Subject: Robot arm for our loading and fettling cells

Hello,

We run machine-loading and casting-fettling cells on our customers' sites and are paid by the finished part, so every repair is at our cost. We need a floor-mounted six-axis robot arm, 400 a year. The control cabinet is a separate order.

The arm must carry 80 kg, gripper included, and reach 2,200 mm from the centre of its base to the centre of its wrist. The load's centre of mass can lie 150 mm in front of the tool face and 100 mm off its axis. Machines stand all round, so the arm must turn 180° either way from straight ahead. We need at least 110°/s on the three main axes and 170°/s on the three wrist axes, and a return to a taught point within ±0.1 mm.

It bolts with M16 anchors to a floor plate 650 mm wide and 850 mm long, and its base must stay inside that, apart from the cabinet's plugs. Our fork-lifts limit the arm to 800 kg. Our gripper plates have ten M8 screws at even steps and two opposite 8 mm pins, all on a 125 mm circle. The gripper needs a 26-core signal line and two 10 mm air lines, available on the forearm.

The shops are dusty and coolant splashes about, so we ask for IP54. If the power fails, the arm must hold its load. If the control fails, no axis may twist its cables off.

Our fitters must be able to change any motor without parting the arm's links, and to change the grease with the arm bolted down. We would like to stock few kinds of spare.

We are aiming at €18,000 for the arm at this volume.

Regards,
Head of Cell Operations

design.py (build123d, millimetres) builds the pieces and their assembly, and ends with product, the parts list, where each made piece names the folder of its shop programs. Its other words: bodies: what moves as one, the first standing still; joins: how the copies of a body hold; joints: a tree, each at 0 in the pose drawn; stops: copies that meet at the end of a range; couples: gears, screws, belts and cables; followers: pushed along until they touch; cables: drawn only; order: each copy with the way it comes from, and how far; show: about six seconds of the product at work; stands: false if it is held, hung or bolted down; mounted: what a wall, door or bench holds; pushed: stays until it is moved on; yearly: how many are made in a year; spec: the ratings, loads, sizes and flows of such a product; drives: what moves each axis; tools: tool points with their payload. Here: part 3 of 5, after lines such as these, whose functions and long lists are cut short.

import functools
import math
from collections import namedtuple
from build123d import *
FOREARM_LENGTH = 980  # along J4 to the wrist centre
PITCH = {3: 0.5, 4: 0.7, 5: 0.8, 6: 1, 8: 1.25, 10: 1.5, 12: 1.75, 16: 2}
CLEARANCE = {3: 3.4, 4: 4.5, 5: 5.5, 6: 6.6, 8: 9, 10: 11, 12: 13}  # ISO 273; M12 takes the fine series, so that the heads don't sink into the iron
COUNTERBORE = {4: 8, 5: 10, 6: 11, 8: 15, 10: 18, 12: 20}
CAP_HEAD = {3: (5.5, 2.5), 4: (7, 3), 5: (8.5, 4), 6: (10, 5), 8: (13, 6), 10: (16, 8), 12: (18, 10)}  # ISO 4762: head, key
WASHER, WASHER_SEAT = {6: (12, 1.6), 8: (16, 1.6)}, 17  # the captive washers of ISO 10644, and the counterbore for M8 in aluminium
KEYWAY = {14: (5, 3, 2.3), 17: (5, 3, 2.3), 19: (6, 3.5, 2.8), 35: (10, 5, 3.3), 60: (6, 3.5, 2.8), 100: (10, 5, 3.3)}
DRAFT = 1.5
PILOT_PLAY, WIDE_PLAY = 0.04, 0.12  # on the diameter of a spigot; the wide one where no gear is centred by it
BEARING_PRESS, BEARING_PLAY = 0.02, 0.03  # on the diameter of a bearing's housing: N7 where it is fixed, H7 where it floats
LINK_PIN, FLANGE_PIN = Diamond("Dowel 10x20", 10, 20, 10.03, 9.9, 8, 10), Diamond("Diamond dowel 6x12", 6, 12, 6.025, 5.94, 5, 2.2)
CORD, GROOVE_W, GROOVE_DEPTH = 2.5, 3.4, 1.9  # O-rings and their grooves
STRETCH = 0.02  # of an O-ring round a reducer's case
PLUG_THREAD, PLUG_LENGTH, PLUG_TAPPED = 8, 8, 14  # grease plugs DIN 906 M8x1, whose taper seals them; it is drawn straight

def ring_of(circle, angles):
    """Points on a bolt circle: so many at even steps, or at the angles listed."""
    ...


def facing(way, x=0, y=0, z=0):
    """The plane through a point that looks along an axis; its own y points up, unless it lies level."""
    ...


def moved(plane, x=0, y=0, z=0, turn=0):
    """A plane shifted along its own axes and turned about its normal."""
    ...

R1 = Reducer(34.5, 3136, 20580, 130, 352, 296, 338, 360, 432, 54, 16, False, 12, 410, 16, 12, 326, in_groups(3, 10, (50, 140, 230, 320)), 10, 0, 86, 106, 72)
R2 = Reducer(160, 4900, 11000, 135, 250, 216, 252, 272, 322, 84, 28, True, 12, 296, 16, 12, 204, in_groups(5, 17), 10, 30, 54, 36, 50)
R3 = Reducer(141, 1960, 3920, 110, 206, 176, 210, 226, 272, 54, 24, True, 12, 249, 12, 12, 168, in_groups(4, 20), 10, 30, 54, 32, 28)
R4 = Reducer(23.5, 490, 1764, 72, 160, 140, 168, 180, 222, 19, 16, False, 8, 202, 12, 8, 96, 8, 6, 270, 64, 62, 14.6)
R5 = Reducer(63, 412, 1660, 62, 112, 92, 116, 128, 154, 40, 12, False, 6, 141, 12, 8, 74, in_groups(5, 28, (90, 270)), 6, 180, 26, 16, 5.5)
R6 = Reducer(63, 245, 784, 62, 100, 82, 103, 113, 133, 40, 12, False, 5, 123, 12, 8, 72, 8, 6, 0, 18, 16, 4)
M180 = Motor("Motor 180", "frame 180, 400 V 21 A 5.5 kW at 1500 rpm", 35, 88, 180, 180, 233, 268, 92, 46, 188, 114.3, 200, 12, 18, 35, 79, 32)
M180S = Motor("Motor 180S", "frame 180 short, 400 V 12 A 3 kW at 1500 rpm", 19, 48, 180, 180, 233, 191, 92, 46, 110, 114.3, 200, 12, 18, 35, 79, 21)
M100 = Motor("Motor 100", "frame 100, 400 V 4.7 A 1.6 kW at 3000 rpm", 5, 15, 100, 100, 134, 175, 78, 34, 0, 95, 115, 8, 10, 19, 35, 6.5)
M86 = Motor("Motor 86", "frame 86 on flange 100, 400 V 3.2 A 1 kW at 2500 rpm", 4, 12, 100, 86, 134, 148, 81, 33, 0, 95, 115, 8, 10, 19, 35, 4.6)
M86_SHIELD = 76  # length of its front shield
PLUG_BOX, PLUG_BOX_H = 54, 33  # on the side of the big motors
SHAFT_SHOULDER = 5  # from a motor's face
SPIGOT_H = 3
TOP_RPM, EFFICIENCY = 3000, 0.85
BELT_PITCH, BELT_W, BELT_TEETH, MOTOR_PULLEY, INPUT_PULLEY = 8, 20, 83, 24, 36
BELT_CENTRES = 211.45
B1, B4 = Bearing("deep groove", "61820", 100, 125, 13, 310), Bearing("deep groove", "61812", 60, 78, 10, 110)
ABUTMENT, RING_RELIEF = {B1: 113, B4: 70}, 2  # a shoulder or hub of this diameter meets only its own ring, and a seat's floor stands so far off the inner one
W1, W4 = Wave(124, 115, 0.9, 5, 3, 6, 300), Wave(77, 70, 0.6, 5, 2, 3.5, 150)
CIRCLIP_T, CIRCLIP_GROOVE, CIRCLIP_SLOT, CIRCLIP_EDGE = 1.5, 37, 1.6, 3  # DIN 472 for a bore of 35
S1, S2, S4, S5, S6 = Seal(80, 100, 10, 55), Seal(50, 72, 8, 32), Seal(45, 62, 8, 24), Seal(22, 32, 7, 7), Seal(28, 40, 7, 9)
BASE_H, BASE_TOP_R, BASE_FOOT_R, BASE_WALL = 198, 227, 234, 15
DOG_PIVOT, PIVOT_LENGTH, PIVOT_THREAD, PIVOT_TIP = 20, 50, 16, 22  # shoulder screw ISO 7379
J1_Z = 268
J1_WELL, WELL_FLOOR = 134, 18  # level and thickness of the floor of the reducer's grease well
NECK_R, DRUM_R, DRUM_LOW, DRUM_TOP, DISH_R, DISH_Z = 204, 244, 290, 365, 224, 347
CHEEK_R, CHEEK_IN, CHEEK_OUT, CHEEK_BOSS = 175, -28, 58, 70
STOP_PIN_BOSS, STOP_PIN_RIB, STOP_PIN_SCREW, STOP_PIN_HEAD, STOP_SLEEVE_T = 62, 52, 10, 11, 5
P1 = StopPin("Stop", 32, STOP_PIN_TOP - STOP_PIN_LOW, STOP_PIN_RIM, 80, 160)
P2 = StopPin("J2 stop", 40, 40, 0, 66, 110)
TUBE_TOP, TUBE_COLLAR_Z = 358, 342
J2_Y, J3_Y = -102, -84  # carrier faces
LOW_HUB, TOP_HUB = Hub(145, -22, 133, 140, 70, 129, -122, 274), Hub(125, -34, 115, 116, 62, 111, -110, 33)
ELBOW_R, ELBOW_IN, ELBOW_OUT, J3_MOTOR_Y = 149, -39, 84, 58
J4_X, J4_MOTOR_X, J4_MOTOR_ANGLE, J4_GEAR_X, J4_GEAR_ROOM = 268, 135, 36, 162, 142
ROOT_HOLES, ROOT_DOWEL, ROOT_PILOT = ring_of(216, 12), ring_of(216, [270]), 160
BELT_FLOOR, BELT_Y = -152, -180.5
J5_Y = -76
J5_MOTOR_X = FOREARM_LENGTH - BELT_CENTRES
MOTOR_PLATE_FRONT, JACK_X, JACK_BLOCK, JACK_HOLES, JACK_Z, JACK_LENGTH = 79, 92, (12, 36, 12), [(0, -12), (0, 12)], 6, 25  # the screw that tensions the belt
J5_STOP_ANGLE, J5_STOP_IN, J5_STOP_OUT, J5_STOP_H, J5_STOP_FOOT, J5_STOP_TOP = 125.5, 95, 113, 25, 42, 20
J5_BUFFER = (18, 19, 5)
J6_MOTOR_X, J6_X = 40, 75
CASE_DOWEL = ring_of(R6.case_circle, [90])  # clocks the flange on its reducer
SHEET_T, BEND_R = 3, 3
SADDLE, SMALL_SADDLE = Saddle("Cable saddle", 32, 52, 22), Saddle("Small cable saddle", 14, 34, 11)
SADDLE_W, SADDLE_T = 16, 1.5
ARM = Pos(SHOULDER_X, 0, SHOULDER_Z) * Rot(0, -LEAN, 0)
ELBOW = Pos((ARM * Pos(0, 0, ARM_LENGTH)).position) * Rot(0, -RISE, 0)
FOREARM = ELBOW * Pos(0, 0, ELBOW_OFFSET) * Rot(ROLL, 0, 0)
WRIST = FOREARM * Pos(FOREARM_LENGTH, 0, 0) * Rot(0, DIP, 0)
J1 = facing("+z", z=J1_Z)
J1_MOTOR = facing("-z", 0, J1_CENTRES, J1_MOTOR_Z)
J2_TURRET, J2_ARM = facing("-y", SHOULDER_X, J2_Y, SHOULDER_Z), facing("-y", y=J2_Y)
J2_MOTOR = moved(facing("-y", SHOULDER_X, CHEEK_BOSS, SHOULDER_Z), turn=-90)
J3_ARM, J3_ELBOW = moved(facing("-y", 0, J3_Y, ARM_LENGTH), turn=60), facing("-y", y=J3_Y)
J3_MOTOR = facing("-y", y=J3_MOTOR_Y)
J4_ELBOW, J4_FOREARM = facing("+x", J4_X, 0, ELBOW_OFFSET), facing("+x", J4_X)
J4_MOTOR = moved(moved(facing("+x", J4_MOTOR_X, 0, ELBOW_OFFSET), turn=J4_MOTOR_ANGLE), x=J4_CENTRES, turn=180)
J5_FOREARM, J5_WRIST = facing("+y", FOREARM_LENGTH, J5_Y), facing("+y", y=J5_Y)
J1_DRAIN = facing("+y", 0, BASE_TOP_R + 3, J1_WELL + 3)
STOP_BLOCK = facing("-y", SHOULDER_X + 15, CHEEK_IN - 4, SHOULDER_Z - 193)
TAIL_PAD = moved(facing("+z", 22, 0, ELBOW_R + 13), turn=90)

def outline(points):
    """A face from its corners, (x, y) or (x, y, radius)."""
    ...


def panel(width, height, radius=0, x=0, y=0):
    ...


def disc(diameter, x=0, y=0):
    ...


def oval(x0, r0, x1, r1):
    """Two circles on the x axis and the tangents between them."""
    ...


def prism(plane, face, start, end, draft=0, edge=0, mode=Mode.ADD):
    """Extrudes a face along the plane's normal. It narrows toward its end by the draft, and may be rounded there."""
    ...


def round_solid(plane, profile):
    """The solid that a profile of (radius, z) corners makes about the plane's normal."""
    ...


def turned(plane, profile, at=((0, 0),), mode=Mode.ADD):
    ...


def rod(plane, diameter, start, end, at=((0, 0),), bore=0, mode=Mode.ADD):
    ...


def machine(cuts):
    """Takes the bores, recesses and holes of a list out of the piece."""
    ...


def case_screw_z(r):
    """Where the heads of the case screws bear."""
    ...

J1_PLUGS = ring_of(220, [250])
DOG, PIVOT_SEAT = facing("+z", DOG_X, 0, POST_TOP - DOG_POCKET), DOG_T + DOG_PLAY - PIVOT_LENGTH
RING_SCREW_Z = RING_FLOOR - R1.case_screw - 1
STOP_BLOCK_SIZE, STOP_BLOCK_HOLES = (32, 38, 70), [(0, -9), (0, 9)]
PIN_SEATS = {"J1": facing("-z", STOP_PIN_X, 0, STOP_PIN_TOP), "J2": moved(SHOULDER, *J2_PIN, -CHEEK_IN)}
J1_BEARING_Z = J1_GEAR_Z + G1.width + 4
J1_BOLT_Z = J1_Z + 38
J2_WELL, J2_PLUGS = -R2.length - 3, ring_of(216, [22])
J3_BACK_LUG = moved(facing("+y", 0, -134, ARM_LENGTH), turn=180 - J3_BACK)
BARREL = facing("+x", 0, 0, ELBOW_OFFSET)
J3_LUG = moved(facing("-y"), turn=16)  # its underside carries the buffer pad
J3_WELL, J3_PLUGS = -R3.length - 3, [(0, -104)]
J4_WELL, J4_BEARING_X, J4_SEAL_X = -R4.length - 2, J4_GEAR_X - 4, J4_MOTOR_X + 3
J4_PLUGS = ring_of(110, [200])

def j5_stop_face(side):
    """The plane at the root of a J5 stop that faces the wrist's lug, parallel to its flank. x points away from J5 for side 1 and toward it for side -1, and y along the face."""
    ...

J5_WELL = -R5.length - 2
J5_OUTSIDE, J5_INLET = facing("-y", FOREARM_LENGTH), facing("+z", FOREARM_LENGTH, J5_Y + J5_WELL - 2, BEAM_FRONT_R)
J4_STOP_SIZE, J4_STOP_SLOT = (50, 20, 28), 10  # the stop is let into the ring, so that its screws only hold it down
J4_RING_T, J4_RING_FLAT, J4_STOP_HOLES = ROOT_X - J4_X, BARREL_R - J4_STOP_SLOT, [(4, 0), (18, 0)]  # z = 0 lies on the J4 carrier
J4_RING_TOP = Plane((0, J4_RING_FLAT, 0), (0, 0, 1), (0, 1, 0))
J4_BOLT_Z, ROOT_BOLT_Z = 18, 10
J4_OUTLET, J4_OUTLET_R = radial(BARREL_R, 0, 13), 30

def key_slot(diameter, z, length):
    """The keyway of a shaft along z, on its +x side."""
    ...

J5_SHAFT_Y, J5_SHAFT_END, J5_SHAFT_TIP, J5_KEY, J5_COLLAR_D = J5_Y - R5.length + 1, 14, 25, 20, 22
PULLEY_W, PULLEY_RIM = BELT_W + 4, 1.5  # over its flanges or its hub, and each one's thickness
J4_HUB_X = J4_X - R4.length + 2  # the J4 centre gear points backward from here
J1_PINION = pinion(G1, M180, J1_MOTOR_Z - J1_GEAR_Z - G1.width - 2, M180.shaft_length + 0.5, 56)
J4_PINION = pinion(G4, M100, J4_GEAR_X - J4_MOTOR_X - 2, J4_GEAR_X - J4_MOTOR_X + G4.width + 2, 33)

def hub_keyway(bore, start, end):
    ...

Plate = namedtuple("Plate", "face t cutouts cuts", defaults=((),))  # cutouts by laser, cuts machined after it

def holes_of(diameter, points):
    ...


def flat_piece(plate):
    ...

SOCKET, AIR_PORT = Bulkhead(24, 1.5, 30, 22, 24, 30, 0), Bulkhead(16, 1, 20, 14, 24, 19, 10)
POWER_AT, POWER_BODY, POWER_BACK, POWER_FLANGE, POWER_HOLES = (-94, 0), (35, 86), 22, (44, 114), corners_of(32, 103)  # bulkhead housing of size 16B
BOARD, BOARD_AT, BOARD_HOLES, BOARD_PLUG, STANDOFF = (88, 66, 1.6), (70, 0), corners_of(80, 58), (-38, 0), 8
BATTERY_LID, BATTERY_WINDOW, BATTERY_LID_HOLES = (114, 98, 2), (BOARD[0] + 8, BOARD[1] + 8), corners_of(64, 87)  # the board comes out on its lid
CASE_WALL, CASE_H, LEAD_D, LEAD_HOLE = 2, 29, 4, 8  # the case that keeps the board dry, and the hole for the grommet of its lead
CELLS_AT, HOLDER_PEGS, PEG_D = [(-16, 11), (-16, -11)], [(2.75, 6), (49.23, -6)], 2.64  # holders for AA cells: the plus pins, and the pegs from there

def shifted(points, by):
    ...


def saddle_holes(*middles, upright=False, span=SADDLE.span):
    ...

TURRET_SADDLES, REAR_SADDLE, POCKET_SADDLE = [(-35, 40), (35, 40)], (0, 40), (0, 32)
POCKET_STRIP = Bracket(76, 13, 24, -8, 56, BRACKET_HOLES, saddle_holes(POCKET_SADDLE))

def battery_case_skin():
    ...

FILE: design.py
def make_battery_case():
    with BuildPart() as case:
        add(battery_case_skin())
        prism(Plane.XY, panel(BOARD[0] + 3, BOARD[1] + 3, 3), 0, CASE_H - CASE_WALL, 1, edge=1, mode=Mode.SUBTRACT)
        rod(Plane.XY, CLEARANCE[4], 0, CASE_WALL, BATTERY_LID_HOLES, mode=Mode.SUBTRACT)
        rod(Plane.XY, LEAD_HOLE, CASE_H - CASE_WALL, CASE_H, [BOARD_PLUG], mode=Mode.SUBTRACT)
    return case.part


def make_battery_board():
    return flat_piece(Plate(panel(*BOARD[:2], 2), BOARD[2], holes_of(3.2, BOARD_HOLES) + holes_of(PEG_D, [peg for at in CELLS_AT for peg in shifted(HOLDER_PEGS, at)])))


# ---------------------------------------------------------------- reducers, bought
# Their discs and crankshafts are drawn without teeth and ride with the carrier
Inside = namedtuple("Inside", "chamber discs rear spur crank pins bearing_w")


def inside_of(r):
    """Levels of the spur gears' chamber, the discs and the rear plate, and the sizes of what lies there."""
    spur = r.hub / 2 - 6 - r.gear / 2
    return Inside(-round(0.33 * r.length), -round(0.44 * r.length), -round(0.72 * r.length), spur, (r.gear + spur) / 2, (r.race + r.hub) // 2 + 4, round(0.13 * r.length))


def crank_places(r):
    return ring_of(2 * inside_of(r).crank, [30, 150, 270])


def post_places(r):
    return ring_of(2 * inside_of(r).crank, [90, 210, 330])


def face_ring(r):
    """Mean diameter of the O-ring in the carrier's face, inside its screws."""
    return r.circle - r.screw - 10


def case_ring(r):
    """The root of the O-ring's groove round the case."""
    return r.body - PILOT_PLAY - 2 * GROOVE_DEPTH


@functools.cache
def reducer_case(r):
    inside, top, body, ring = inside_of(r), -r.head_t - 1, (r.body - PILOT_PLAY) / 2, r.seat - 5
    with BuildPart() as case:
        turned(Plane.XY, [(r.race / 2, top), (body - 0.5, top), (body, top - 0.5), (body, -r.flange_at), (r.flange / 2, -r.flange_at), (r.flange / 2, r.seat), (body, r.seat),
                          (body, ring + GROOVE_W / 2), (body - GROOVE_DEPTH, ring + GROOVE_W / 2), (body - GROOVE_DEPTH, ring - GROOVE_W / 2), (body, ring - GROOVE_W / 2),
                          (body, 1 - r.length), (body - 1, -r.length), (r.race / 2, -r.length), (r.race / 2, inside.rear), (inside.pins / 2, inside.rear),
                          (inside.pins / 2, inside.discs), (r.race / 2, inside.discs)])
        rod(Plane.XY, r.case_screw if r.tapped else CLEARANCE[r.case_screw], r.seat, -r.flange_at - 4 * r.tapped, r.case_holes, mode=Mode.SUBTRACT)
        if r is R6:  # its case is the output, and ends in a web with windows for the grease
            rod(Plane.XY, r.race + 2, -r.length, 1.5 - r.length)
            rod(Plane.XY, 20, -r.length, 1.5 - r.length, ring_of(72, 6), mode=Mode.SUBTRACT)
            rod(Plane.XY, 6, r.seat, -r.flange_at, CASE_DOWEL, mode=Mode.SUBTRACT)
    return case.part


J4_SHOULDER = 2 - R4.length + B4.width
THROATS = {R1: [(B1.outside + BEARING_PLAY, 0, -B1.width), (ABUTMENT[B1], 0, -B1.width - RING_RELIEF), (R1.gear + 2, 0, -R1.head_t)],
           R4: [(B4.outside - BEARING_PRESS, 2 - R4.length, J4_SHOULDER), (ABUTMENT[B4], 2 - R4.length, J4_SHOULDER + RING_RELIEF)], R6: [(S6.shaft + 7, 0, -R6.head_t)]}


@functools.cache
def reducer_carrier(r):
    inside, head, hub, bore, groove = inside_of(r), (r.head - PILOT_PLAY) / 2, r.hub / 2, r.bore / 2, face_ring(r) / 2
    with BuildPart() as carrier:
        turned(Plane.XY, [(bore, 0), (groove - GROOVE_W / 2, 0), (groove - GROOVE_W / 2, -GROOVE_DEPTH), (groove + GROOVE_W / 2, -GROOVE_DEPTH), (groove + GROOVE_W / 2, 0),
                          (head - 0.5, 0), (head, -0.5), (head, -r.head_t), (hub, -r.head_t), (hub, inside.discs), (bore, inside.discs), (bore, inside.chamber),
                          (hub - 5, inside.chamber), (hub - 5, -r.head_t), (bore, -r.head_t)])
        rod(Plane.XY, r.hub, inside.rear, 2 - r.length, bore=r.bore)
        rod(Plane.XY, 0.4 * inside.spur, inside.discs, inside.rear, post_places(r))
        tools = [(r.screw, 0, 1 - r.head_t, r.holes), (r.dowel, 0, -r.dowel, r.dowel_hole), (0.3 * inside.spur, inside.chamber, 2 - r.length, crank_places(r))]
        add([round_solid(moved(Plane.XY, x, y), [(0, a), (d / 2, a), (d / 2, b), (0, b)]) for d, a, b, at in tools + [(*t, [(0, 0)]) for t in THROATS.get(r, [])] for x, y in at],
            mode=Mode.SUBTRACT)
    return carrier.part


@functools.cache
def reducer_bearing(r):
    """An angular contact bearing between case and carrier."""
    with BuildPart() as bearing:
        rod(Plane.XY, r.race - 0.1, 0, inside_of(r).bearing_w, bore=r.hub)
    return bearing.part


def disc_t(r):
    return (inside_of(r).discs - inside_of(r).rear) / 2 - 0.5


@functools.cache
def reducer_disc(r):
    inside = inside_of(r)
    windows = [disc(r.bore + 2), *holes_of(0.45 * inside.spur, crank_places(r)), *holes_of(0.4 * inside.spur + 4, post_places(r))]
    return flat_piece(Plate(disc(inside.pins - 1), disc_t(r), windows))


@functools.cache
def reducer_crank(r):
    """A crankshaft with its spur gear."""
    inside = inside_of(r)
    gear, journal, throw = inside.spur / 2 - 0.3, 0.15 * inside.spur, 0.225 * inside.spur
    with BuildPart() as crank:
        turned(Plane.XY, [(0, -r.head_t - 1), (gear, -r.head_t - 1), (gear, inside.chamber + 1), (journal, inside.chamber + 1), (journal, inside.discs), (throw, inside.discs),
                          (throw, inside.rear), (journal, inside.rear), (journal, 3 - r.length), (0, 3 - r.length)])
    return crank.part


@functools.cache
def solid_input(r, hub, shaft, start, tip, bolt, tail=0):
    """The input gear of a solid reducer: its hub takes a keyed shaft from start to tip, and a draw bolt holds it."""
    low, top, way = inside_of(r).chamber + 1, -r.head_t - 1, math.copysign(1, tip - start)
    with BuildPart() as gear:
        turned(Plane.XY, [(hub / 2 - 1, start), (hub / 2, start + 3 * way), (hub / 2, tip + 2.5 * way), (hub / 2 - 1, tip + 5 * way), (r.gear / 2, tip + 5 * way), (r.gear / 2, top if way > 0 else low),
                          (bolt / 2, top if way > 0 else low), (bolt / 2, tip), (shaft / 2, tip), (shaft / 2, start + way / 2), (shaft / 2 + 0.5, start)])
        if tail:
            rod(Plane.XY, r.gear, low, tail, bore=COUNTERBORE[6])
        hub_keyway(shaft, start, tip)
    return gear.part


@functools.cache
def hollow_input(r, bearing, bore, shoulder, end, key_z):
    """The input sleeve of a hollow reducer, with seats for two bearings and the centre gear."""
    far = inside_of(r).chamber + 1 if end > shoulder else -r.head_t - 1
    way, seat = math.copysign(1, end - shoulder), bearing.bore / 2
    with BuildPart() as sleeve:
        turned(Plane.XY, [(bore / 2, far), (r.gear / 2, far), (r.gear / 2, shoulder), (seat, shoulder), (seat, end - way), (seat - 0.5, end), (bore / 2, end)])
        machine([key_slot(bearing.bore, key_z, WHEEL_KEY[bearing.bore])])
    return sleeve.part


WHEEL_KEY = {B1.bore: 40, B4.bore: 25}
J2_FACE, J3_FACE, J6_FACE = J2_Y - CHEEK_BOSS, J3_Y - J3_MOTOR_Y, J6_X - J6_MOTOR_X  # motor faces, along their reducers
J1_KEY_Z, J4_KEY_Z = (J1_BEARING_Z - J1_Z) / 2, (J4_HUB_X + J4_BEARING_X) / 2 - J4_X
J5_TIP = J5_SHAFT_Y - J5_Y + J5_SHAFT_TIP


def reducer_input(r):
    if r is R1:
        return hollow_input(r, B1, R1.bore, -B1.width, J1_BEARING_Z - J1_Z + B1.width, J1_KEY_Z)
    if r is R4:
        return hollow_input(r, B4, S4.shaft + 3, J4_HUB_X + B4.width - J4_X, J4_BEARING_X - B4.width - J4_X, J4_KEY_Z)
    if r is R5:
        return solid_input(r, 24, J5_SHAFT_END, J5_SHAFT_Y - J5_Y, J5_TIP + 0.5, CLEARANCE[4])
    if r is R6:
        return solid_input(r, S6.shaft, M86.shaft, J6_FACE - SHAFT_SHOULDER, J6_FACE - M86.shaft_length - 0.5, CLEARANCE[6], 2.5 - r.length)
    face = J2_FACE if r is R2 else J3_FACE
    return solid_input(r, S2.shaft, M180.shaft, face + SHAFT_SHOULDER, face + M180.shaft_length + 0.5, CLEARANCE[8])


# ---------------------------------------------------------------- motors, bought
def motor_section(m, width, proud=0):
    """A square whose corners are relieved for the screws."""
    a, b = width / 2, m.holes[0][0] - CAP_HEAD[m.screw][0] / 2 - 3 + proud
    quarter = [(a, b, 1.5), (b, b, 4), (b, a, 1.5)]
    return outline([(x * c - y * s, x * s + y * c, r) for c, s in ((1, 0), (0, 1), (-1, 0), (0, -1)) for x, y, r in quarter])


def motor_room(m):
    return round(0.78 * m.stack)


def motor_plugs(m):
    """Where the power and encoder cables leave, along +x."""
    z = -m.length - m.cap_length / 2
    return [(m.frame / 2 + PLUG_BOX_H + 18, 0, -m.plug_at), (m.cap / 2 + 14, 0, z)] if m.plug_at else [(m.cap / 2 + 9, y, z) for y in (-11, 11)]


@functools.cache
def motor_case(m):
    back, end, room, groove = -m.length, -m.length - m.cap_length, motor_room(m) / 2, m.ring / 2
    with BuildPart() as case:
        prism(Plane.XY, panel(m.frame, m.frame, (m.frame * math.sqrt(2) - m.diagonal) / (2 * math.sqrt(2) - 2)), 0, -m.flange_t)
        prism(Plane.XY, motor_section(m, m.stack), -m.flange_t, back)
        turned(Plane.XY, [(0, SPIGOT_H), (m.spigot / 2 - 0.5, SPIGOT_H), ((m.spigot - PILOT_PLAY) / 2, SPIGOT_H - 0.5), ((m.spigot - PILOT_PLAY) / 2, 0), (0, 0)])
        turned(Plane.XY, [(0, back), (m.cap / 2, back), (m.cap / 2, end, 3), (0, end)])
        if m.plug_at:
            prism(Plane((0, 0, -m.plug_at), (0, 1, 0), (1, 0, 0)), panel(PLUG_BOX, PLUG_BOX, 4), m.frame / 2, m.frame / 2 + PLUG_BOX_H)
        for (x, y, z), d in zip(motor_plugs(m), (36, 22) if m.plug_at else (19, 19)):
            rod(Plane((0, y, z), (0, 1, 0), (1, 0, 0)), d, m.cap / 2 - 8, x)
        journal = m.shaft / 2 + 3.05
        turned(Plane.XY, [(0, SPIGOT_H), (journal, SPIGOT_H), (journal, -m.flange_t), (room, -m.flange_t), (room, back + 8), (journal, back + 8), (journal, back),
                          (m.cap / 2 - 10, back), (m.cap / 2 - 10, end + 4), (0, end + 4)], mode=Mode.SUBTRACT)
        if m.wide:
            rod(Plane.XY, 2 * groove + GROOVE_W, 0, -GROOVE_DEPTH, bore=2 * groove - GROOVE_W, mode=Mode.SUBTRACT)
        rod(Plane.XY, CLEARANCE[m.screw], 0, -m.flange_t, m.holes, mode=Mode.SUBTRACT)
    return case.part


def motor_shield(m):
    with BuildPart() as shield:
        prism(Plane.XY, motor_section(m, m.frame, 1), -m.flange_t, -M86_SHIELD)
        prism(Plane.XY, motor_section(m, m.stack), 0, -m.length, mode=Mode.SUBTRACT)
    return shield.part


def stack_of(m):
    return -m.flange_t - 10, -round(0.66 * m.length)


@functools.cache
def motor_stator(m):
    with BuildPart() as stator:
        rod(Plane.XY, motor_room(m), *stack_of(m), bore=round(0.6 * motor_room(m)) + 1)
    return stator.part


@functools.cache
def motor_rotor(m):
    front, rear = stack_of(m)
    shaft, journal, core, tail = m.shaft / 2, m.shaft / 2 + 3, round(0.6 * motor_room(m)) / 2, -m.length - m.cap_length + 8
    with BuildPart() as rotor:
        turned(Plane.XY, [(0, m.shaft_length - 24), (m.end_screw / 2, m.shaft_length - 24), (m.end_screw / 2, m.shaft_length), (shaft - 1, m.shaft_length),
                          (shaft, m.shaft_length - 1), (shaft, SHAFT_SHOULDER), (journal, SHAFT_SHOULDER), (journal, front), (core, front), (core, rear), (journal, rear),
                          (journal, tail), (0, tail)])
        machine([key_slot(m.shaft, motor_key_z(m), m.key_length)])
    return rotor.part


def motor_key_z(m):
    return (m.shaft_length + SHAFT_SHOULDER) / 2


@functools.cache
def motor_brake(m):
    with BuildPart() as brake:
        rod(Plane.XY, motor_room(m) - 8, stack_of(m)[1] - 12, 8 - m.length, bore=m.shaft + 7)
    return brake.part


@functools.cache
def motor_encoder(m):
    with BuildPart() as encoder:
        rod(Plane.XY, m.cap - 26, -m.length, 10 - m.length - m.cap_length, bore=m.shaft + 7)
    return encoder.part


# ---------------------------------------------------------------- belt drive, bought
BELT_BACK, BELT_LAND, BELT_TOOTH = 1.9, 0.69, [(0.9, 3.2), (1.7, 2.6), (2.3, 1.55), (2.85, 0)]
SET_SCREW = 6
PULLEY_R = [teeth * BELT_PITCH / (2 * math.pi) for teeth in (MOTOR_PULLEY, INPUT_PULLEY)]
BELT_SLANT = math.asin((PULLEY_R[0] - PULLEY_R[1]) / BELT_CENTRES)
BELT_RUN = BELT_CENTRES * math.cos(BELT_SLANT)


def along_belt(s, h):
    """The point s along the loop from the top of the motor's pulley, and h outside the pitch line."""
    (r1, r2), a = PULLEY_R, BELT_SLANT
    wrap = r2 * (math.pi - 2 * a)
    if s < BELT_RUN:
        return (r1 + h) * math.sin(a) + s * math.cos(a), (r1 + h) * math.cos(a) - s * math.sin(a)
    if (s := s - BELT_RUN) < wrap:
        return BELT_CENTRES + (r2 + h) * math.sin(a + s / r2), (r2 + h) * math.cos(a + s / r2)
    if (s := s - wrap) < BELT_RUN:
        return BELT_CENTRES + (r2 + h) * math.sin(a) - s * math.cos(a), -(r2 + h) * math.cos(a) - s * math.sin(a)
    t = a - math.pi / 2 - (s - BELT_RUN) / r1
    return (r1 + h) * math.cos(t), (r1 + h) * math.sin(t)


def timing_belt():
    tooth = [(-u, depth) for u, depth in BELT_TOOTH[::-1]] + BELT_TOOTH
    teeth = Wire.make_polygon([along_belt((k + 0.5) * BELT_PITCH + u, -BELT_LAND - depth) for k in range(BELT_TEETH) for u, depth in tooth])
    with BuildPart() as belt:
        extrude(Face(oval(0, PULLEY_R[0] + BELT_BACK, BELT_CENTRES, PULLEY_R[1] + BELT_BACK).outer_wire(), [teeth]), BELT_W / 2, (0, 0, 1), both=True)
    return belt.part


def timing_pulley(teeth, bore, turn):
    """A pulley about z = 0; only the small one has flanges, so that the belt can be changed. Its grooves take the belt's teeth when its keyway is turned so far from +x."""
    r, half = teeth * BELT_PITCH / (2 * math.pi) - BELT_LAND, PULLEY_W / 2 - PULLEY_RIM
    x, y = along_belt(((BELT_TEETH if teeth == MOTOR_PULLEY else BELT_TEETH // 2) - 5.5) * BELT_PITCH, 0)
    phase = math.atan2(y, x - BELT_CENTRES * (teeth == INPUT_PULLEY)) - math.radians(turn)
    groove = [(-2.8, 0), (-2.5, 1.9), (-1.3, 3.5), (1.3, 3.5), (2.5, 1.9), (2.8, 0)]
    rim = [((r - depth) * math.cos(t), (r - depth) * math.sin(t)) for k in range(teeth) for u, depth in groove for t in [phase + 2 * math.pi * k / teeth + u / r]]
    with BuildPart() as pulley:
        extrude(Face(Wire.make_polygon(rim)), half, (0, 0, 1), both=True)
        for side in (-1, 1):
            rod(Plane.XY, 2 * r + 7 if teeth == MOTOR_PULLEY else bore + 10, side * half, side * PULLEY_W / 2)
            if teeth == INPUT_PULLEY:
                rod(Plane.XY, 2 * r - 16, side * (half - 5), side * half, bore=bore + 14, mode=Mode.SUBTRACT)
        rod(Plane.XY, bore, -half - 2, half + 2, mode=Mode.SUBTRACT)
        hub_keyway(bore, -half - 2, half + 2)
        rod(facing("+y"), SET_SCREW, 0, r + 1, mode=Mode.SUBTRACT)
    return pulley.part


# ---------------------------------------------------------------- standard parts
def hexagon(across_flats):
    return outline(ring_of(across_flats / math.cos(math.radians(30)), 6))


def socket_screw(size, length, head, height, key, socket_floor=None):
    with BuildPart() as screw:
        turned(Plane.XY, [(0, -length), (size / 2 - 0.5, -length), (size / 2, 0.5 - length), (size / 2, 0), *head, (0, height)])
        prism(Plane.XY, hexagon(key), socket_floor or 0.45 * height, height, mode=Mode.SUBTRACT)
    return screw.part


@functools.cache
def cap_screw(size, length):
    r, key = CAP_HEAD[size][0] / 2, CAP_HEAD[size][1]
    return socket_screw(size, length, [(r, 0), (r, 0.9 * size), (r - 0.1 * size, size)], size, key)


@functools.cache
def washer_screw(size, length):
    """A cap screw with its captive washer, whose underside is z = 0."""
    (washer, t), (head, key) = WASHER[size], CAP_HEAD[size]
    return socket_screw(size, length - t, [(washer / 2, 0), (washer / 2, t), (head / 2, t), (head / 2, t + 0.9 * size), (head / 2 - 0.1 * size, t + size)], t + size, key)


def jack_screw():
    with BuildPart() as screw:
        turned(Plane.XY, [(0, -JACK_LENGTH), (1.9, -JACK_LENGTH), (2.5, 0.6 - JACK_LENGTH), (2.5, 0), (0, 0)])
        prism(Plane.XY, hexagon(8), 0, 3.5)
    return screw.part


@functools.cache
def button_screw(size, length):
    r, height = 0.95 * size, 0.55 * size
    return socket_screw(size, length, [(r, 0), (r, 0.15 * height), (0.8 * r, 0.65 * height), (0.42 * r, height)], height, {4: 2.5, 5: 3}[size])


@functools.cache
def set_screw(size, length):
    """Also the shape of a grease plug."""
    with BuildPart() as screw:
        rod(Plane.XY, size, 0, -length)
        prism(Plane.XY, hexagon(size / 2), 0, -min(0.6 * size, 4), mode=Mode.SUBTRACT)
    return screw.part


@functools.cache
def nut(size, across_flats, height, collar=0):
    """With a collar, it has a nylon insert."""
    with BuildPart() as body:
        prism(Plane.XY, hexagon(across_flats), 0, height)
        if collar:
            turned(Plane.XY, [(0, height), (across_flats / 2 - 0.25, height), (across_flats / 2 - 0.8, height + collar), (0, height + collar)])
        rod(Plane.XY, size, 0, height + collar, mode=Mode.SUBTRACT)
    return body.part


SERRATED = (11, 6.4, 0.7)  # lock washer DIN 6798 A, drawn flat
LUG_T, LUG_END, LUG_BARREL = 0.8, 15, 4


def ring_terminal():
    """Its wire leaves along +x."""
    barrel = facing("+x", z=LUG_BARREL / 2)
    with BuildPart() as lug:
        rod(Plane.XY, 12, 0, LUG_T, bore=6.4)
        prism(Plane.XY, panel(6, 3.4, 0, 8), 0, LUG_T)
        rod(barrel, LUG_BARREL, LUG_END - 5, LUG_END, bore=LUG_BARREL - 2 * LUG_T + 0.2)
    return lug.part


def circlip():
    """Sprung into its groove, with the gap at -y."""
    r, back, lug, gap, hole = CIRCLIP_GROOVE / 2, 3.4, 5.4, 6.8, 2.5
    eyes = ring_of(2 * (r - lug + hole), [-112, -68])
    with BuildPart() as ring:
        extrude(Face(disc(2 * r).outer_wire(), [disc(2 * r - 1.6 * back, 0, -0.2 * back).outer_wire()]), CIRCLIP_T, (0, 0, 1))
        rod(Plane.XY, 2 * hole - 0.2, 0, CIRCLIP_T, eyes)
        prism(Plane.XY, panel(gap, r, 0, 0, -r), 0, CIRCLIP_T, mode=Mode.SUBTRACT)
        rod(Plane.XY, hole, 0, CIRCLIP_T, eyes, mode=Mode.SUBTRACT)
    return ring.part


def shoulder_screw():
    """ISO 7379: z = 0 is the end of its shoulder."""
    r, top = DOG_PIVOT / 2 - 0.02, PIVOT_LENGTH
    return socket_screw(PIVOT_THREAD, PIVOT_TIP, [(r, 0), (r, top), (15, top), (15, top + 13), (14, top + 14)], top + 14, 10, top + 6)


def wave_washer(w):
    """At the height to which it is pressed."""
    rise, angles = (w.height - w.t) / 2, range(0, 360, 30 // w.waves)
    edges = [Edge.make_spline([(x, y, rise + rise * math.cos(math.radians(w.waves * a))) for a, (x, y) in zip(angles, ring_of(d, angles))], periodic=True) for d in (w.bore, w.outside)]
    with BuildPart() as washer:
        extrude(Face.make_surface_from_curves(*edges), w.t, (0, 0, 1))
    return washer.part

@functools.cache
def plain_ring(outside, bore, height):
    with BuildPart() as ring:
        rod(Plane.XY, outside, 0, height, bore=bore)
    return ring.part


def bearing_ring(b, inner):
    """The balls are drawn as one ring of round section on the outer ring, which runs in the groove of the inner one"""
    depth, row = (b.outside - b.bore) * 0.32, (b.outside + b.bore) / 4
    with BuildPart() as ring:
        add(plain_ring(b.bore + depth, b.bore, b.width) if inner else plain_ring(b.outside, b.outside - depth, b.width))
        with Locations((0, 0, b.width / 2)):
            Torus(row, depth / 2 + 0.03 * inner, mode=Mode.SUBTRACT if inner else Mode.ADD)
    return ring.part


@functools.cache
def dowel(size, length):
    with BuildPart() as pin:
        turned(Plane.XY, [(0, 0), (0.4 * size, 0), (size / 2, 0.8), (size / 2, length - 0.8), (0.4 * size, length), (0, length)])
    return pin.part


def diamond_pin(p):
    """Its tip is at z = 0, and its lands look along y. The shank begins 1 under the face that it is pressed into."""
    head, shoulder, lead, across, along = p.head / 2, p.proud + 1, 0.1 * p.size, 0.4 * p.size, 0.7 * p.size
    with BuildPart() as pin:
        turned(Plane.XY, [(0, 0), (head - lead, 0), (head, 2 * lead), (head, shoulder), (0, shoulder)])
        prism(Plane.XY, outline([(across, 0), (0, along), (-across, 0), (0, -along)]), 0, shoulder, mode=Mode.INTERSECT)
        turned(Plane.XY, [(0, shoulder), (p.shank / 2, shoulder), (p.shank / 2, p.length - 0.8), (0.4 * p.size, p.length), (0, p.length)])
    return pin.part


@functools.cache
def parallel_key(shaft, length):
    """DIN 6885 A, as it lies in a shaft along z."""
    width, depth, _ = KEYWAY[shaft]
    slot = key_slot(shaft, 0, length)
    with BuildPart() as key:
        prism(slot.plane, slot.face, -depth, {5: 5, 6: 6, 10: 8}[width] - depth)
    return key.part


@functools.cache
def o_ring(bore):
    with BuildPart() as ring:
        Torus((bore + CORD) / 2, CORD / 2)
    return ring.part


@functools.cache
def lip_seal(s):
    """Its air side lies on z = 0."""
    r, depth, w = s.shaft / 2, (s.outside - s.shaft) / 2, s.width
    shell = [(0.93, 0), (1, 0.1), (1, 0.9), (0.93, 1), (0.76, 1), (0.72, 0.95), (0.72, 0.28)]
    lip = [(0.3, 0.28), (0.25, 0.42), (0.36, 0.6), (0.36, 0.88), (0.23, 0.95), (0, 0.72), (0.2, 0.28), (0.22, 0)]
    with BuildPart() as seal:
        turned(Plane.XY, [(r + a * depth, b * w) for a, b in shell] + [(r + a * w, b * w) for a, b in lip])
    return seal.part


@functools.cache
def saddle(s):
    """A two-hole clamp whose bore runs along y."""
    r, t, end = s.d / 2, SADDLE_T, s.span / 2 + 8
    strip = [(-end, 0), (-r, 0, t + 1.5), (-r, 2 * r, r - 0.1), (r, 2 * r, r - 0.1), (r, 0, t + 1.5), (end, 0), (end, t), (r + t, t, 1.5),
             (r + t, 2 * r + t, r + t - 0.1), (-r - t, 2 * r + t, r + t - 0.1), (-r - t, t, 1.5), (-end, t)]
    with BuildPart() as clamp:
        prism(facing("-y"), outline(strip), -SADDLE_W / 2, SADDLE_W / 2)
        rod(Plane.XY, CLEARANCE[5], 0, t, saddle_holes((0, 0), span=s.span), mode=Mode.SUBTRACT)
    return clamp.part


@functools.cache
def bulkhead(b):
    """A socket or air coupling that goes through a plate from +z."""
    r, mouth = b.thread / 2, b.bore / 2 or b.thread / 2 - 3
    hollow = [(mouth, b.front), (mouth, -b.back)] if b.bore else [(mouth, b.front), (mouth, 8), (0, 8), (0, -b.back)]
    with BuildPart() as body:
        turned(Plane.XY, [(r, -b.back), (r, 0), (b.collar / 2, 0), (b.collar / 2, 4), (r, 4), (r, b.front), *hollow])
    return body.part


def lead_grommet():
    """Its groove lies on a wall from z = 0."""
    bore, neck, rim, top = LEAD_D / 2, LEAD_HOLE / 2, LEAD_HOLE / 2 + 1.5, CASE_WALL + 2
    with BuildPart() as grommet:
        turned(Plane.XY, [(bore, -2), (rim, -2, 1), (rim, 0), (neck, 0), (neck, CASE_WALL), (rim, CASE_WALL), (rim, top, 1), (bore, top)])
    return grommet.part


def power_connector():
    with BuildPart() as housing:
        prism(Plane.XY, panel(*POWER_FLANGE, 4), 0, 4)
        prism(Plane.XY, panel(POWER_FLANGE[0] - 2, POWER_BODY[1] + 6, 4), 4, 28)
        prism(Plane.XY, panel(*POWER_BODY, 2), 0, -POWER_BACK)
        prism(Plane.XY, panel(*POWER_BODY, 2), 28, 12, mode=Mode.SUBTRACT)
        rod(Plane.XY, CLEARANCE[4], 0, 4, POWER_HOLES, mode=Mode.SUBTRACT)
    return housing.part


# ---------------------------------------------------------------- where every copy goes, and in which order
FRAME = {"base": Location(), "turret": Location(), "lower arm": ARM, "elbow": ELBOW, "forearm": FOREARM, "wrist": WRIST, "flange": WRIST}
CARRIED = {"stop dog": "base", "J1 centre gear": "turret", "J1 rotor": "turret", "J2 rotor": "turret", "J3 rotor": "elbow", "J4 centre gear": "elbow",
           "J4 rotor": "elbow", "J5 input": "forearm", "J5 rotor": "forearm", "J6 rotor": "wrist"}
FRAME.update({body: FRAME[link] for body, link in CARRIED.items()})
PLACES, BOUGHT, CLAMPS, LUGS, MOTOR_OF, JOINS, BODIES = {}, {}, {}, {}, {}, [], {body: [] for body in FRAME}
BLUE, BLACK = "#0a55d2 paint", "black paint"


def world(body, plane):
    return Plane(FRAME[body] * plane.location)


def flipped(plane):
    return Plane(plane.origin, plane.x_dir, -plane.z_dir)


def fit(piece, body, plane=Plane.XY, z=0, at=((0, 0),), flip=False, **bought):
    """Places copies of a piece on a plane of a body, and gives their names."""
    places = PLACES.setdefault(piece, [])
    names = [f"{piece}-{len(places) + k + 1}" for k in range(len(at))]
    places += [FRAME[body] * plane.location * Location((x, y, z), (180 * flip, 0, 0)) for x, y in at]
    BODIES[body] += names
    if bought:
        BOUGHT[piece] = bought
    return names


def put(names, body, plane, travel):
    """A step of assembly: the copies come in along the plane's normal, or from behind it if the travel is negative."""
    return {"put": names, "from": list(world(body, plane).z_dir * math.copysign(1, travel)), "travel": abs(travel)}


def group(name, steps, body, plane, travel):
    return [{"group": name, "steps": steps}, put([f"@{name}"], body, plane, travel)]


def join(names, other, how):
    JOINS.extend([name, other, how] for name in names)
    return names


def screws(body, plane, at, z, size, length, way=1, head="cap", travel=25):
    """Screws whose heads bear on the level z, and come from the side way. Cap screws are of class 12.9, and all are set in thread locker"""
    standard, finish = {"cap": ("ISO4762", "blackened steel"), "bright": ("ISO7380", "zinc steel"), "dark": ("ISO7380", "blackened steel"), "painted": ("ISO7380", BLUE)}[head]
    name = f"{'Screw' if head == 'cap' else head.capitalize() + ' button screw'} M{size}x{length}"
    return put(fit(name, body, plane, z, at, way < 0, bought=f"{standard} M{size}x{length}", finish=finish), body, plane, way * (length + travel))


def screws_on_washers(body, plane, at, z, size, length, travel=25):
    names = fit(f"Washer screw M{size}x{length}", body, plane, z, at, bought=f"socket cap screw with captive washer ISO10644 M{size}x{length}, class 12.9", material="steel",
                finish="blackened steel", grams=round(0.0062 * size**2 * (length + 3 * size), 1), threads=[thread(size, (0, 0), 0, WASHER[size][1] - length, True)])
    return put(names, body, plane, length + travel)


def thread(size, at, start, end, male=False, pitch=None):
    return {"male": male, "d": size, "pitch": pitch or PITCH[size], "from": [*at, start], "to": [*at, end]}


def plugs(body, plane, at, z, way):
    names = fit("Grease plug", body, plane, z - 2 * way, at, way < 0, bought="taper screw plug DIN906 M8x1, steel, hexagon socket 4, with sealant", material="steel", finish="zinc steel",
                grams=2.7, threads=[thread(PLUG_THREAD, (0, 0), 0, -PLUG_LENGTH, True, 1)])
    return put(names, body, plane, 20 * way)


def ring_seal(body, plane, z, mean):
    size = f"{mean - CORD:g}x{CORD}"
    return {"put": fit(f"O ring {size}", body, plane, z, bought=f"ORING {size}", finish="black rubber"), "in_place": "opened"}


def stretched_ring(body, plane, z, root):
    size = f"{round(root * (1 - STRETCH))}x{CORD}"
    names = fit(f"O ring {size}", body, plane, z, bought=f"O-ring {size}, NBR 70, stretched to {root:.0f} in its groove", material="rubber NBR", finish="black rubber", grams=round(0.019 * root, 1))
    return {"put": names, "in_place": "opened"}


def wave_spring(name, w, body, plane, z, travel):
    names = fit(f"{name} wave washer", body, plane, z, bought=f"wave spring washer {w.outside} x {w.bore} x {w.t}, {w.waves} waves, free height {w.free}, {w.newtons} N at {w.height}", material="spring steel",
                finish="steel", grams=round(0.0062 * (w.outside**2 - w.bore**2) * w.t, 1), flexible=True)
    return put(names, body, plane, travel)


def stop_pin(joint, p):
    """A pin with its buffer sleeve, in its socket in the turret."""
    plane, (outside, bore, length) = flipped(PIN_SEATS[joint].offset(p.proud)), p.sleeve
    pin = fit(f"{p.name} pin", "turret", plane)
    sleeve = fit(f"{p.name} sleeve", "turret", plane, p.rim, bought=f"polyurethane spring tube {outside} x {bore} x {length}, 90 Shore A", material="polyurethane rubber",
                 finish="#0a55d2 rubber", grams=round(0.0009 * (outside**2 - bore**2) * length))
    steps = [{"put": pin}, put(join(sleeve, pin[0], "press"), "turret", plane, p.length)]
    return [*group(f"{joint} stop pin", steps, "turret", plane, -p.socket - 10), screws("turret", plane, [(0, 0)], STOP_PIN_HEAD, STOP_PIN_SCREW, p.screw_length, -1, travel=10)]


def shaft_seal(s, body, housing, plane, z, oil_side, travel):
    names = fit(f"Shaft seal {s.shaft}", body, plane, z, flip=oil_side < 0, bought=f"rotary shaft seal {s.shaft} x {s.outside} x {s.width}, type A, nbr", material="rubber",
                finish="black rubber", grams=s.grams)
    return put(join(names, housing, "press"), body, plane, travel)


def ball_bearing(b, inner_body, shaft, outer_body, housing, plane, z):
    """The plane is one of the inner ring's body. Without a housing to be pressed into, the outer ring floats."""
    outer_plane = Plane(FRAME[outer_body].inverse() * world(inner_body, plane).location)
    what = dict(bought=f"{b.kind} ball bearing {b.name}, {b.bore} x {b.outside} x {b.width}", material="steel", finish="steel")
    outer = fit(f"Bearing {b.name} outer ring", outer_body, outer_plane, z, **what, grams=0.7 * b.grams)
    return join(fit(f"Bearing {b.name} inner ring", inner_body, plane, z, **what, grams=0.3 * b.grams), shaft, "press") + (join(outer, housing, "press") if housing else outer)


def key(body, plane, z, shaft, length):
    width = KEYWAY[shaft][0]
    names = fit(f"Key {shaft}x{length}", body, plane, z, bought=f"parallel key DIN6885 A {width} x {min(width, 8)} x {length}", material="steel", finish="steel",
                grams=round(width * min(width, 8) * length * 0.0075, 1))
    return put(names, body, Plane(plane.origin, plane.z_dir, plane.x_dir), 12)


def dowel_in(piece, size, body, plane, at, z=0):
    """A dowel that is pressed half way into the piece under the level z."""
    names = fit(f"Dowel {size}x{2 * size}", body, plane, z - size, at, bought=f"ISO2338 {size}x{2 * size}")
    return put(join(names, piece, "press"), body, plane, 25)


def diamond_in(piece, p, body, plane, at):
    """A diamond pin that is pressed into the piece above the plane. Its lands lie along the bolt circle, so that it only clocks the piece, and the pilot centres it."""
    (x, y), = at
    names = fit(p.piece, body, moved(plane, x, y, turn=math.degrees(math.atan2(y, x))), -p.proud, material="steel", finish="steel", grams=p.grams,
                bought=f"diamond locating pin, hardened steel, shank {p.size} s6, head {p.head} with two lands, {p.length} long")
    return put(join(names, piece, "press"), body, plane, -25)


def reducer_part(r, share, finish="steel"):
    return dict(bought=f"cycloidal reducer, two stages, {r.ratio}:1, {r.torque} N m, tilting moment {r.moment} N m, case {r.flange} mm, with main bearings and output seal", material="steel", finish=finish, grams=round(1000 * r.kg * share))


def input_gear(joint, r, body, plane):
    return fit(f"{joint} reducer input gear", body, plane, **reducer_part(r, 0.025))


def reducer(joint, r, case_body, case_plane, carrier_body, carrier_plane, gear=(), paint="steel", dowelled=True):
    """The steps that make a reducer ready: the unit, its O-rings and its dowel, unless the link brings the pin."""
    inside, name = inside_of(r), f"{joint} reducer"
    crank = inside.spur**2 * r.length / r.kg / 1e6  # its share of the mass
    parts = fit(f"{name} case", case_body, case_plane, **reducer_part(r, 0.3, paint), threads=[thread(r.case_screw, at, r.seat, -r.flange_at - 4) for at in r.case_holes if r.tapped])
    parts += fit(f"{name} carrier", carrier_body, carrier_plane, **reducer_part(r, 0.445 - 3 * crank), threads=[thread(r.screw, at, 0, 1 - r.head_t) for at in r.holes])
    for z in (inside.discs, inside.rear - inside.bearing_w):
        parts += fit(f"{name} main bearing", carrier_body, carrier_plane, z, **reducer_part(r, 0.03))
    for z in (inside.rear, inside.discs - disc_t(r)):
        parts += fit(f"{name} cycloid disc", carrier_body, carrier_plane, z, **reducer_part(r, 0.085))
    parts += fit(f"{name} crankshaft", carrier_body, carrier_plane, 0, crank_places(r), **reducer_part(r, crank))
    steps = [{"put": [*parts, *gear]}, stretched_ring(case_body, case_plane, r.seat - 5, case_ring(r)), ring_seal(carrier_body, carrier_plane, CORD / 2 - GROOVE_DEPTH, face_ring(r))]
    return steps + [dowel_in(parts[1], r.dowel, carrier_body, carrier_plane, r.dowel_hole)] if dowelled else steps


def motor(joint, m, plane, turn=0):
    """The steps that make a motor ready: the unit, its key, and the O-ring of a wide flange."""
    body, rotor, shaft = CARRIED[f"{joint} rotor"], f"{joint} rotor", moved(plane, turn=turn)

    def unit(share, finish):
        return dict(bought=f"AC servo motor, {m.label}, {m.torque} N m, {TOP_RPM} rpm at most, motor and plugs to IP54, with shaft seal, 24 V brake, absolute encoder and thermal protector",
                    material="steel", finish=finish, grams=round(1000 * m.kg * share))

    parts = fit(m.name, body, plane, **unit(0.24, BLACK)) + fit(f"{m.name} rotor", rotor, shaft, **unit(0.24, "steel"), threads=[thread(m.end_screw, (0, 0), m.shaft_length, m.shaft_length - 24)])
    parts += fit(f"{m.name} stator", body, plane, **unit(0.38, "copper")) + fit(f"{m.name} brake", body, plane, **unit(0.12, "steel"))
    parts += fit(f"{m.name} encoder", body, plane, **unit(0.02, "grey plastic"))
    if m is M86:
        parts += fit(f"{m.name} shield", body, plane, **unit(0.03, "dark grey paint"))
    MOTOR_OF[joint] = parts[:2]
    steps = [{"put": parts}, key(rotor, shaft, motor_key_z(m), m.shaft, m.key_length)]
    return steps + [ring_seal(body, plane, CORD / 2 - GROOVE_DEPTH, m.ring)] if m.wide else steps


def spigot_ring(body, plane, m):
    return ring_seal(body, plane, m.recess - CORD / 2, m.ring)


def motor_screws(body, m, plane, length):
    return screws(body, plane, m.holes, -m.flange_t, m.screw, length, -1)


def geared_motor(joint, m, plane, gear, length):
    """A motor with its pinion, which a washer and an end screw hold."""
    rotor, turn, washer = f"{joint} rotor", 180 / gear.teeth, END_WASHERS[m.end_screw]
    steps, shaft = motor(joint, m, plane, turn), moved(plane, turn=turn)
    return steps + [put(fit(f"{joint} pinion", rotor, shaft), rotor, shaft, 90),
                    put(fit(f"End washer M{m.end_screw}", rotor, shaft, gear.end, bought="shaft end washer {} x {} x {}".format(*washer), material="steel", finish="blackened steel",
                            grams=round(0.0058 * washer[0]**2 * washer[2])), rotor, shaft, 10),
                    screws(rotor, shaft, [(0, 0)], gear.end + washer[2], m.end_screw, length)]


def direct_motor(joint, m, plane, r, shaft, length):
    """A motor that carries its reducer's input gear on a draw bolt, so that it comes off alone."""
    rotor = f"{joint} rotor"
    return [*motor(joint, m, plane), put(input_gear(joint, r, rotor, shaft), rotor, shaft, 90), screws(rotor, shaft, [(0, 0)], -r.head_t - 1, m.end_screw, length)]


END_WASHERS = {8: (45, 9, 4), 6: (28, 6.6, 3)}


def clamp(name, body, plane, sheet=SHEET_T, s=SADDLE):
    """A saddle, with lock nuts if it sits on sheet. It presses on a rubber wrap round the cables, which is left out"""
    CLAMPS[name], holes = (body, plane.offset(s.d / 2)), saddle_holes((0, 0), span=s.span)
    names = fit(s.piece, body, plane, bought=f"two-hole saddle clamp {s.d} mm, stainless", material="stainless steel", finish="stainless steel", grams=s.grams)
    steps = [put(names, body, plane, 10), screws(body, plane, holes, SADDLE_T, 5, 12, head="bright", travel=6)]
    return steps + [put(fit("Lock nut M5", body, plane, -sheet, holes, True, bought="ISO7040 M5"), body, plane, -9)] if sheet else steps


def fixed_bracket(piece, b, body, plane, saddles, travel=40):
    """The saddles, by name and plane, are closed round the harness before the bracket is screwed on."""
    steps = [{"put": fit(piece, body, plane)}, *[step for name, at in saddles.items() for step in clamp(name, body, at)]]
    return [*group(f"{next(iter(saddles))} bracket", steps, body, plane, travel), screws(body, plane, b.foot_holes, SHEET_T, 6, 12, travel=10)]


def on_leg(b, plane, x, y, outside=False):
    """The plane on one face of a bracket's leg."""
    leg = Plane(plane.location * moved(b.leg_plane, x, y, 0 if outside else SHEET_T).location)
    return flipped(leg) if outside else leg


def clamp_bracket(name, body, plane):
    return fixed_bracket("Clamp bracket", POCKET_STRIP, body, plane, {name: on_leg(POCKET_STRIP, plane, *POCKET_SADDLE)}, 60)


def upright_bracket(piece, b, body, plane, saddles, travel=40):
    return fixed_bracket(piece, b, body, plane, {name: moved(on_leg(b, plane, *at, True), turn=90) for name, at in saddles.items()}, travel)


def lock_washer(body, plane):
    names = fit("Serrated washer M6", body, plane, bought="serrated lock washer M6, DIN 6798 A, {1} x {0} x {2}".format(*SERRATED), material="steel", finish="zinc steel", grams=0.3)
    return put(names, body, plane, 20)


def earth_lugs(body, plane, turns):
    """A lock washer, and on it a ring terminal for each name, turned so far. Gives the steps and the level above them."""
    steps = [lock_washer(body, plane)]
    for k, (name, turn) in enumerate(turns.items()):
        LUGS[name] = body, moved(plane, z=SERRATED[2] + k * LUG_T, turn=turn)
        steps.append(put(fit("Earth lug", *LUGS[name], bought="crimp ring terminal M6, bare, 1.5-2.5 mm2", material="copper, tinned", finish="tin", grams=1.1), body, plane, 20))
    return steps, SERRATED[2] + len(turns) * LUG_T


def earth_screw(body, plane, turns):
    steps, top = earth_lugs(body, plane, turns)
    return steps + [screws(body, plane, [(0, 0)], top, 6, 12)]


def earth_stud(body, plane, t, turns):
    """A screw that a nut fixes in the sheet behind the plane; a second nut holds the terminals."""
    steps, top = earth_lugs(body, plane.offset(SERRATED[2] + EARTH_NUT), turns)
    first, second = (put(fit("Nut M6", body, plane, z, bought="ISO4032 M6"), body, plane, 20) for z in (SERRATED[2], SERRATED[2] + EARTH_NUT + top))
    return [screws(body, plane, [(0, 0)], -t, 6, 20, -1), lock_washer(body, plane), first, *steps, second]


EARTH_NUT = 5.2


def bulkheads(piece, b, body, plane, t, at, bought, grams):
    names = fit(piece, body, plane, t, at, bought=bought, material="brass", finish="nickel", grams=grams, threads=[thread(b.thread, (0, 0), 0, -b.back, True, b.pitch)])
    nuts = fit(f"Panel nut M{b.thread}", body, plane, -5, at, bought=f"panel nut M{b.thread}x{b.pitch}", material="brass", finish="nickel", grams=round(b.thread**2 / 48),
               threads=[thread(b.thread, (0, 0), 0, 5, False, b.pitch)])
    return [put(names, body, plane, 35), put(nuts, body, plane, -30)]


def ports(body, plane, t, sockets, air):
    return (bulkheads("Signal socket", SOCKET, body, plane, t, sockets, "circular bulkhead socket, thread M24x1.5, 26 pins, keyed, 60 V 5 A, IP54 when mated, back potted after wiring", 60)
            + bulkheads("Air coupling", AIR_PORT, body, plane, t, air, "push-in bulkhead coupling for 10 mm tube, 10 bar", 30))


# Base and J1
ORDER = [{"put": fit("Base", "base")}, shaft_seal(S1, "base", "Base-1", Plane.XY, J1_WELL - S1.width - 0.5, 1, 90), plugs("base", J1_DRAIN, [(0, 0)], 0, 1)]
ORDER += group("J1 gearing", reducer("J1", R1, "base", J1, "turret", J1, dowelled=False), "base", J1, 70)
RING = Plane.XY.offset(BASE_H + 0.5)
ORDER += [put(fit("J1 ring", "base", RING), "base", J1, 150), screws("base", RING, R1.case_holes, RING_SCREW_Z, R1.case_screw, 45)]
# Both bearings are pressed on while the input sleeve stands on the anvil. Their outer rings slide into H7 seats, and the wave washer keeps the lower one on its shoulder
ORDER += group("J1 input", [
    {"put": input_gear("J1", R1, "J1 centre gear", J1)},
    put(ball_bearing(B1, "J1 centre gear", "J1 reducer input gear-1", "turret", None, J1, -B1.width), "turret", J1, 90),
    key("J1 centre gear", J1, J1_KEY_Z, B1.bore, WHEEL_KEY[B1.bore]),
    put(fit("J1 centre gear", "J1 centre gear", J1), "turret", J1, 80),
    put(ball_bearing(B1, "J1 centre gear", "J1 reducer input gear-1", "turret", None, Plane.XY, J1_BEARING_Z), "turret", J1, 20)], "turret", J1, 70)
ORDER += [wave_spring("J1", W1, "turret", Plane.XY, J1_BEARING_Z + B1.width, 10),
          *group("turret", [{"put": fit("Turret", "turret")}, diamond_in("Turret-1", LINK_PIN, "turret", J1, R1.dowel_hole),
                            put(join(fit("J1 cable tube", "turret", z=TUBE_COLLAR_Z), "Turret-1", "press"), "turret", J1, -110), *stop_pin("J1", P1)], "turret", J1, 240),
          screws("turret", Plane.XY, R1.holes, J1_BOLT_Z, R1.screw, 60, travel=70), plugs("turret", Plane.XY, J1_PLUGS, DISH_Z, 1)]
ORDER += group("J1 drive", geared_motor("J1", M180, J1_MOTOR, J1_PINION, 20), "turret", J1, 110) + [motor_screws("turret", M180, J1_MOTOR, 35)]
ORDER += [put(fit("Stop dog", "stop dog", DOG, 0.1), "base", J1, 25),
          put(fit("Shoulder screw", "base", DOG, PIVOT_SEAT, bought=f"shoulder screw ISO7379 {DOG_PIVOT} x {PIVOT_LENGTH}, M{PIVOT_THREAD}", material="steel", finish="blackened steel", grams=230,
                  threads=[thread(PIVOT_THREAD, (0, 0), 0, -PIVOT_TIP, True)]), "base", J1, 80)]

# J2 and the lower arm
J2_ROTOR = moved(J2_TURRET, turn=-90)
ORDER += group("J2 gearing", reducer("J2", R2, "turret", J2_TURRET, "lower arm", J2_ARM, paint=BLUE, dowelled=False), "turret", J2_TURRET, 160)
ORDER += [screws("turret", J2_TURRET, R2.case_holes, case_screw_z(R2), R2.case_screw, 50, -1, travel=40), shaft_seal(S2, "turret", "Turret-1", J2_MOTOR, SPIGOT_H + 7, 1, -30)]
ORDER += group("J2 drive", direct_motor("J2", M180, J2_MOTOR, R2, J2_ROTOR, 80), "turret", J2_MOTOR, -160)
ORDER += [motor_screws("turret", M180, J2_MOTOR, 35), plugs("turret", J2_MOTOR, J2_PLUGS, 0, -1),
          put(fit("J2 stop block", "turret", STOP_BLOCK), "turret", STOP_BLOCK, 80), screws("turret", STOP_BLOCK, STOP_BLOCK_HOLES, STOP_BLOCK_SIZE[2] - 10, 6, 70)]
J2_BUFFER = Plane(STOP_BLOCK.location * Pos(STOP_BLOCK_SIZE[0] / 2, 4, 30) * Rot(0, 90, 90))
J3_BACK_BUFFER = Plane(J3_BACK_LUG.location * Rot(DRAFT, 0, 0) * Pos(147, 0, 53) * Rot(-90, 0, 0))
ORDER += [put(join(fit("Buffer pad", "turret", J2_BUFFER), "J2 stop block-1", "glue"), "turret", J2_BUFFER, 10), *stop_pin("J2", P2),
          *group("lower arm", [{"put": fit("Lower arm", "lower arm")}, diamond_in("Lower arm-1", LINK_PIN, "lower arm", J2_ARM, R2.dowel_hole),
                               diamond_in("Lower arm-1", LINK_PIN, "lower arm", J3_ARM, R3.dowel_hole)], "lower arm", J2_ARM, 100),
          screws("lower arm", J2_ARM, R2.holes, J2_Y - LOW_HUB.floor, R2.screw, 45, travel=60),
          put(join(fit("Buffer pad", "lower arm", J3_BACK_BUFFER), "Lower arm-1", "glue"), "lower arm", J3_BACK_BUFFER, 10)]

# J3 and the elbow
J3_BUFFER = Plane(J3_LUG.location * Pos(0, 0, 30) * Rot(-DRAFT, 0, 0) * Pos(150, 0, 54) * Rot(90, 0, 0))
ORDER += group("elbow", [
    {"put": fit("Elbow housing", "elbow")},
    *group("J3 gearing", reducer("J3", R3, "elbow", J3_ELBOW, "lower arm", J3_ARM, paint=BLUE, dowelled=False), "elbow", J3_ELBOW, 190),
    screws("elbow", J3_ELBOW, R3.case_holes, case_screw_z(R3), R3.case_screw, 65, -1, travel=40), shaft_seal(S2, "elbow", "Elbow housing-1", J3_MOTOR, SPIGOT_H + 7, 1, -50),
    *group("J3 drive", direct_motor("J3", M180S, J3_MOTOR, R3, J3_ELBOW, 55), "elbow", J3_MOTOR, -190),
    motor_screws("elbow", M180S, J3_MOTOR, 35), plugs("elbow", J3_MOTOR, J3_PLUGS, 0, -1),
    put(join(fit("Buffer pad", "elbow", J3_BUFFER), "Elbow housing-1", "glue"), "elbow", J3_BUFFER, 10)], "elbow", J3_ELBOW, -110)
ORDER += [screws("lower arm", J3_ARM, R3.holes, J3_Y - TOP_HUB.floor, R3.screw, 45, travel=70)]

# J4 and the forearm
J4_GEARS = moved(J4_ELBOW, turn=J4_MOTOR_ANGLE)
ORDER += [shaft_seal(S4, "elbow", "Elbow housing-1", BARREL, J4_SEAL_X, 1, 135), wave_spring("J4", W4, "elbow", BARREL, J4_BEARING_X - B4.width - W4.height, 130)]
ORDER += group("J4 gearing", [
    *reducer("J4", R4, "elbow", J4_ELBOW, "forearm", J4_FOREARM, input_gear("J4", R4, "J4 centre gear", J4_GEARS)),
    put(ball_bearing(B4, "J4 centre gear", "J4 reducer input gear-1", "forearm", "J4 reducer carrier-1", J4_GEARS, J4_HUB_X - J4_X), "elbow", J4_ELBOW, -70),
    key("J4 centre gear", J4_GEARS, J4_KEY_Z, B4.bore, WHEEL_KEY[B4.bore]),
    put(fit("J4 centre gear", "J4 centre gear", J4_GEARS, J4_HUB_X - J4_X, flip=True), "elbow", J4_ELBOW, -60),
    put(ball_bearing(B4, "J4 centre gear", "J4 reducer input gear-1", "elbow", None, J4_GEARS, J4_BEARING_X - B4.width - J4_X), "elbow", J4_ELBOW, -20)], "elbow", J4_ELBOW, 130)
ORDER += [screws("elbow", J4_ELBOW, R4.case_holes, case_screw_z(R4), R4.case_screw, 30), plugs("elbow", BARREL, J4_PLUGS, J4_MOTOR_X, -1), *clamp_bracket("tail", "elbow", TAIL_PAD),
          spigot_ring("elbow", J4_MOTOR, M100)]
ORDER += group("J4 drive", geared_motor("J4", M100, J4_MOTOR, J4_PINION, 25), "elbow", J4_MOTOR, -180) + [motor_screws("elbow", M100, J4_MOTOR, 20)]
J4_STOP = Plane(J4_FOREARM.location * J4_RING_TOP.location)
ORDER += group("forearm", [
    {"put": fit("J4 ring", "forearm", J4_FOREARM)}, put(join(fit("J4 cable tube", "forearm", J4_FOREARM, J4_RING_T), "J4 ring-1", "press"), "forearm", J4_FOREARM, 175),
    dowel_in("J4 ring-1", 6, "forearm", J4_FOREARM, ROOT_DOWEL, J4_RING_T), plugs("forearm", Plane(J4_FOREARM.location * J4_OUTLET.location), [(0, 0)], 0, 1),
    put(fit("Forearm", "forearm"), "forearm", J4_FOREARM, 20), screws("forearm", J4_FOREARM, ROOT_HOLES, ROOT_BOLT_Z, 6, 30, -1)], "forearm", J4_FOREARM, 150)
ORDER += [screws_on_washers("forearm", J4_FOREARM, R4.holes, J4_BOLT_Z, R4.screw, 30, 540),
          put(fit("J4 stop", "forearm", J4_STOP), "forearm", J4_STOP, 20), screws("forearm", J4_STOP, J4_STOP_HOLES, J4_STOP_SIZE[2] - 9, 6, 30)]

# J5
J5_SHAFT_PLANE = moved(facing("+y", FOREARM_LENGTH, J5_SHAFT_Y), turn=90)
BELT_PLANE = facing("-y", J5_MOTOR_X, BELT_Y)


def pulley(piece, teeth, bore, length, body, plane, grams):
    """A keyed pulley and its set screw of that length."""
    side = Plane(plane.origin, plane.x_dir, plane.y_dir)
    names = fit(piece, body, plane, bought=f"timing pulley HTD {BELT_PITCH}M, {teeth} teeth, {BELT_W} mm belt, steel, bore {bore}, keyway", material="steel", finish="blackened steel", grams=grams,
                threads=[{**thread(SET_SCREW, (0, 0), 0, 0), "from": [0, bore / 2, 0], "to": [0, bore / 2 + length, 0]}])
    return [put(names, body, plane, 30), put(fit(f"Set screw M{SET_SCREW}x{length}", body, side, bore / 2 + length, bought=f"ISO4026 M{SET_SCREW}x{length}"), body, side, length + 10)]

ORDER += [shaft_seal(S5, "forearm", "Forearm-1", J5_FOREARM, J5_WELL - S5.width - 0.5, 1, 50), plugs("forearm", J5_INLET, [(0, 0)], 0, 1),
          *[put(join(fit("J5 buffer pad", "forearm", face, 0, [(0, J5_STOP_H - 1 - J5_BUFFER[1] / 2)]), "Forearm-1", "glue"), "forearm", face, 10) for face in map(j5_stop_face, (1, -1))]]
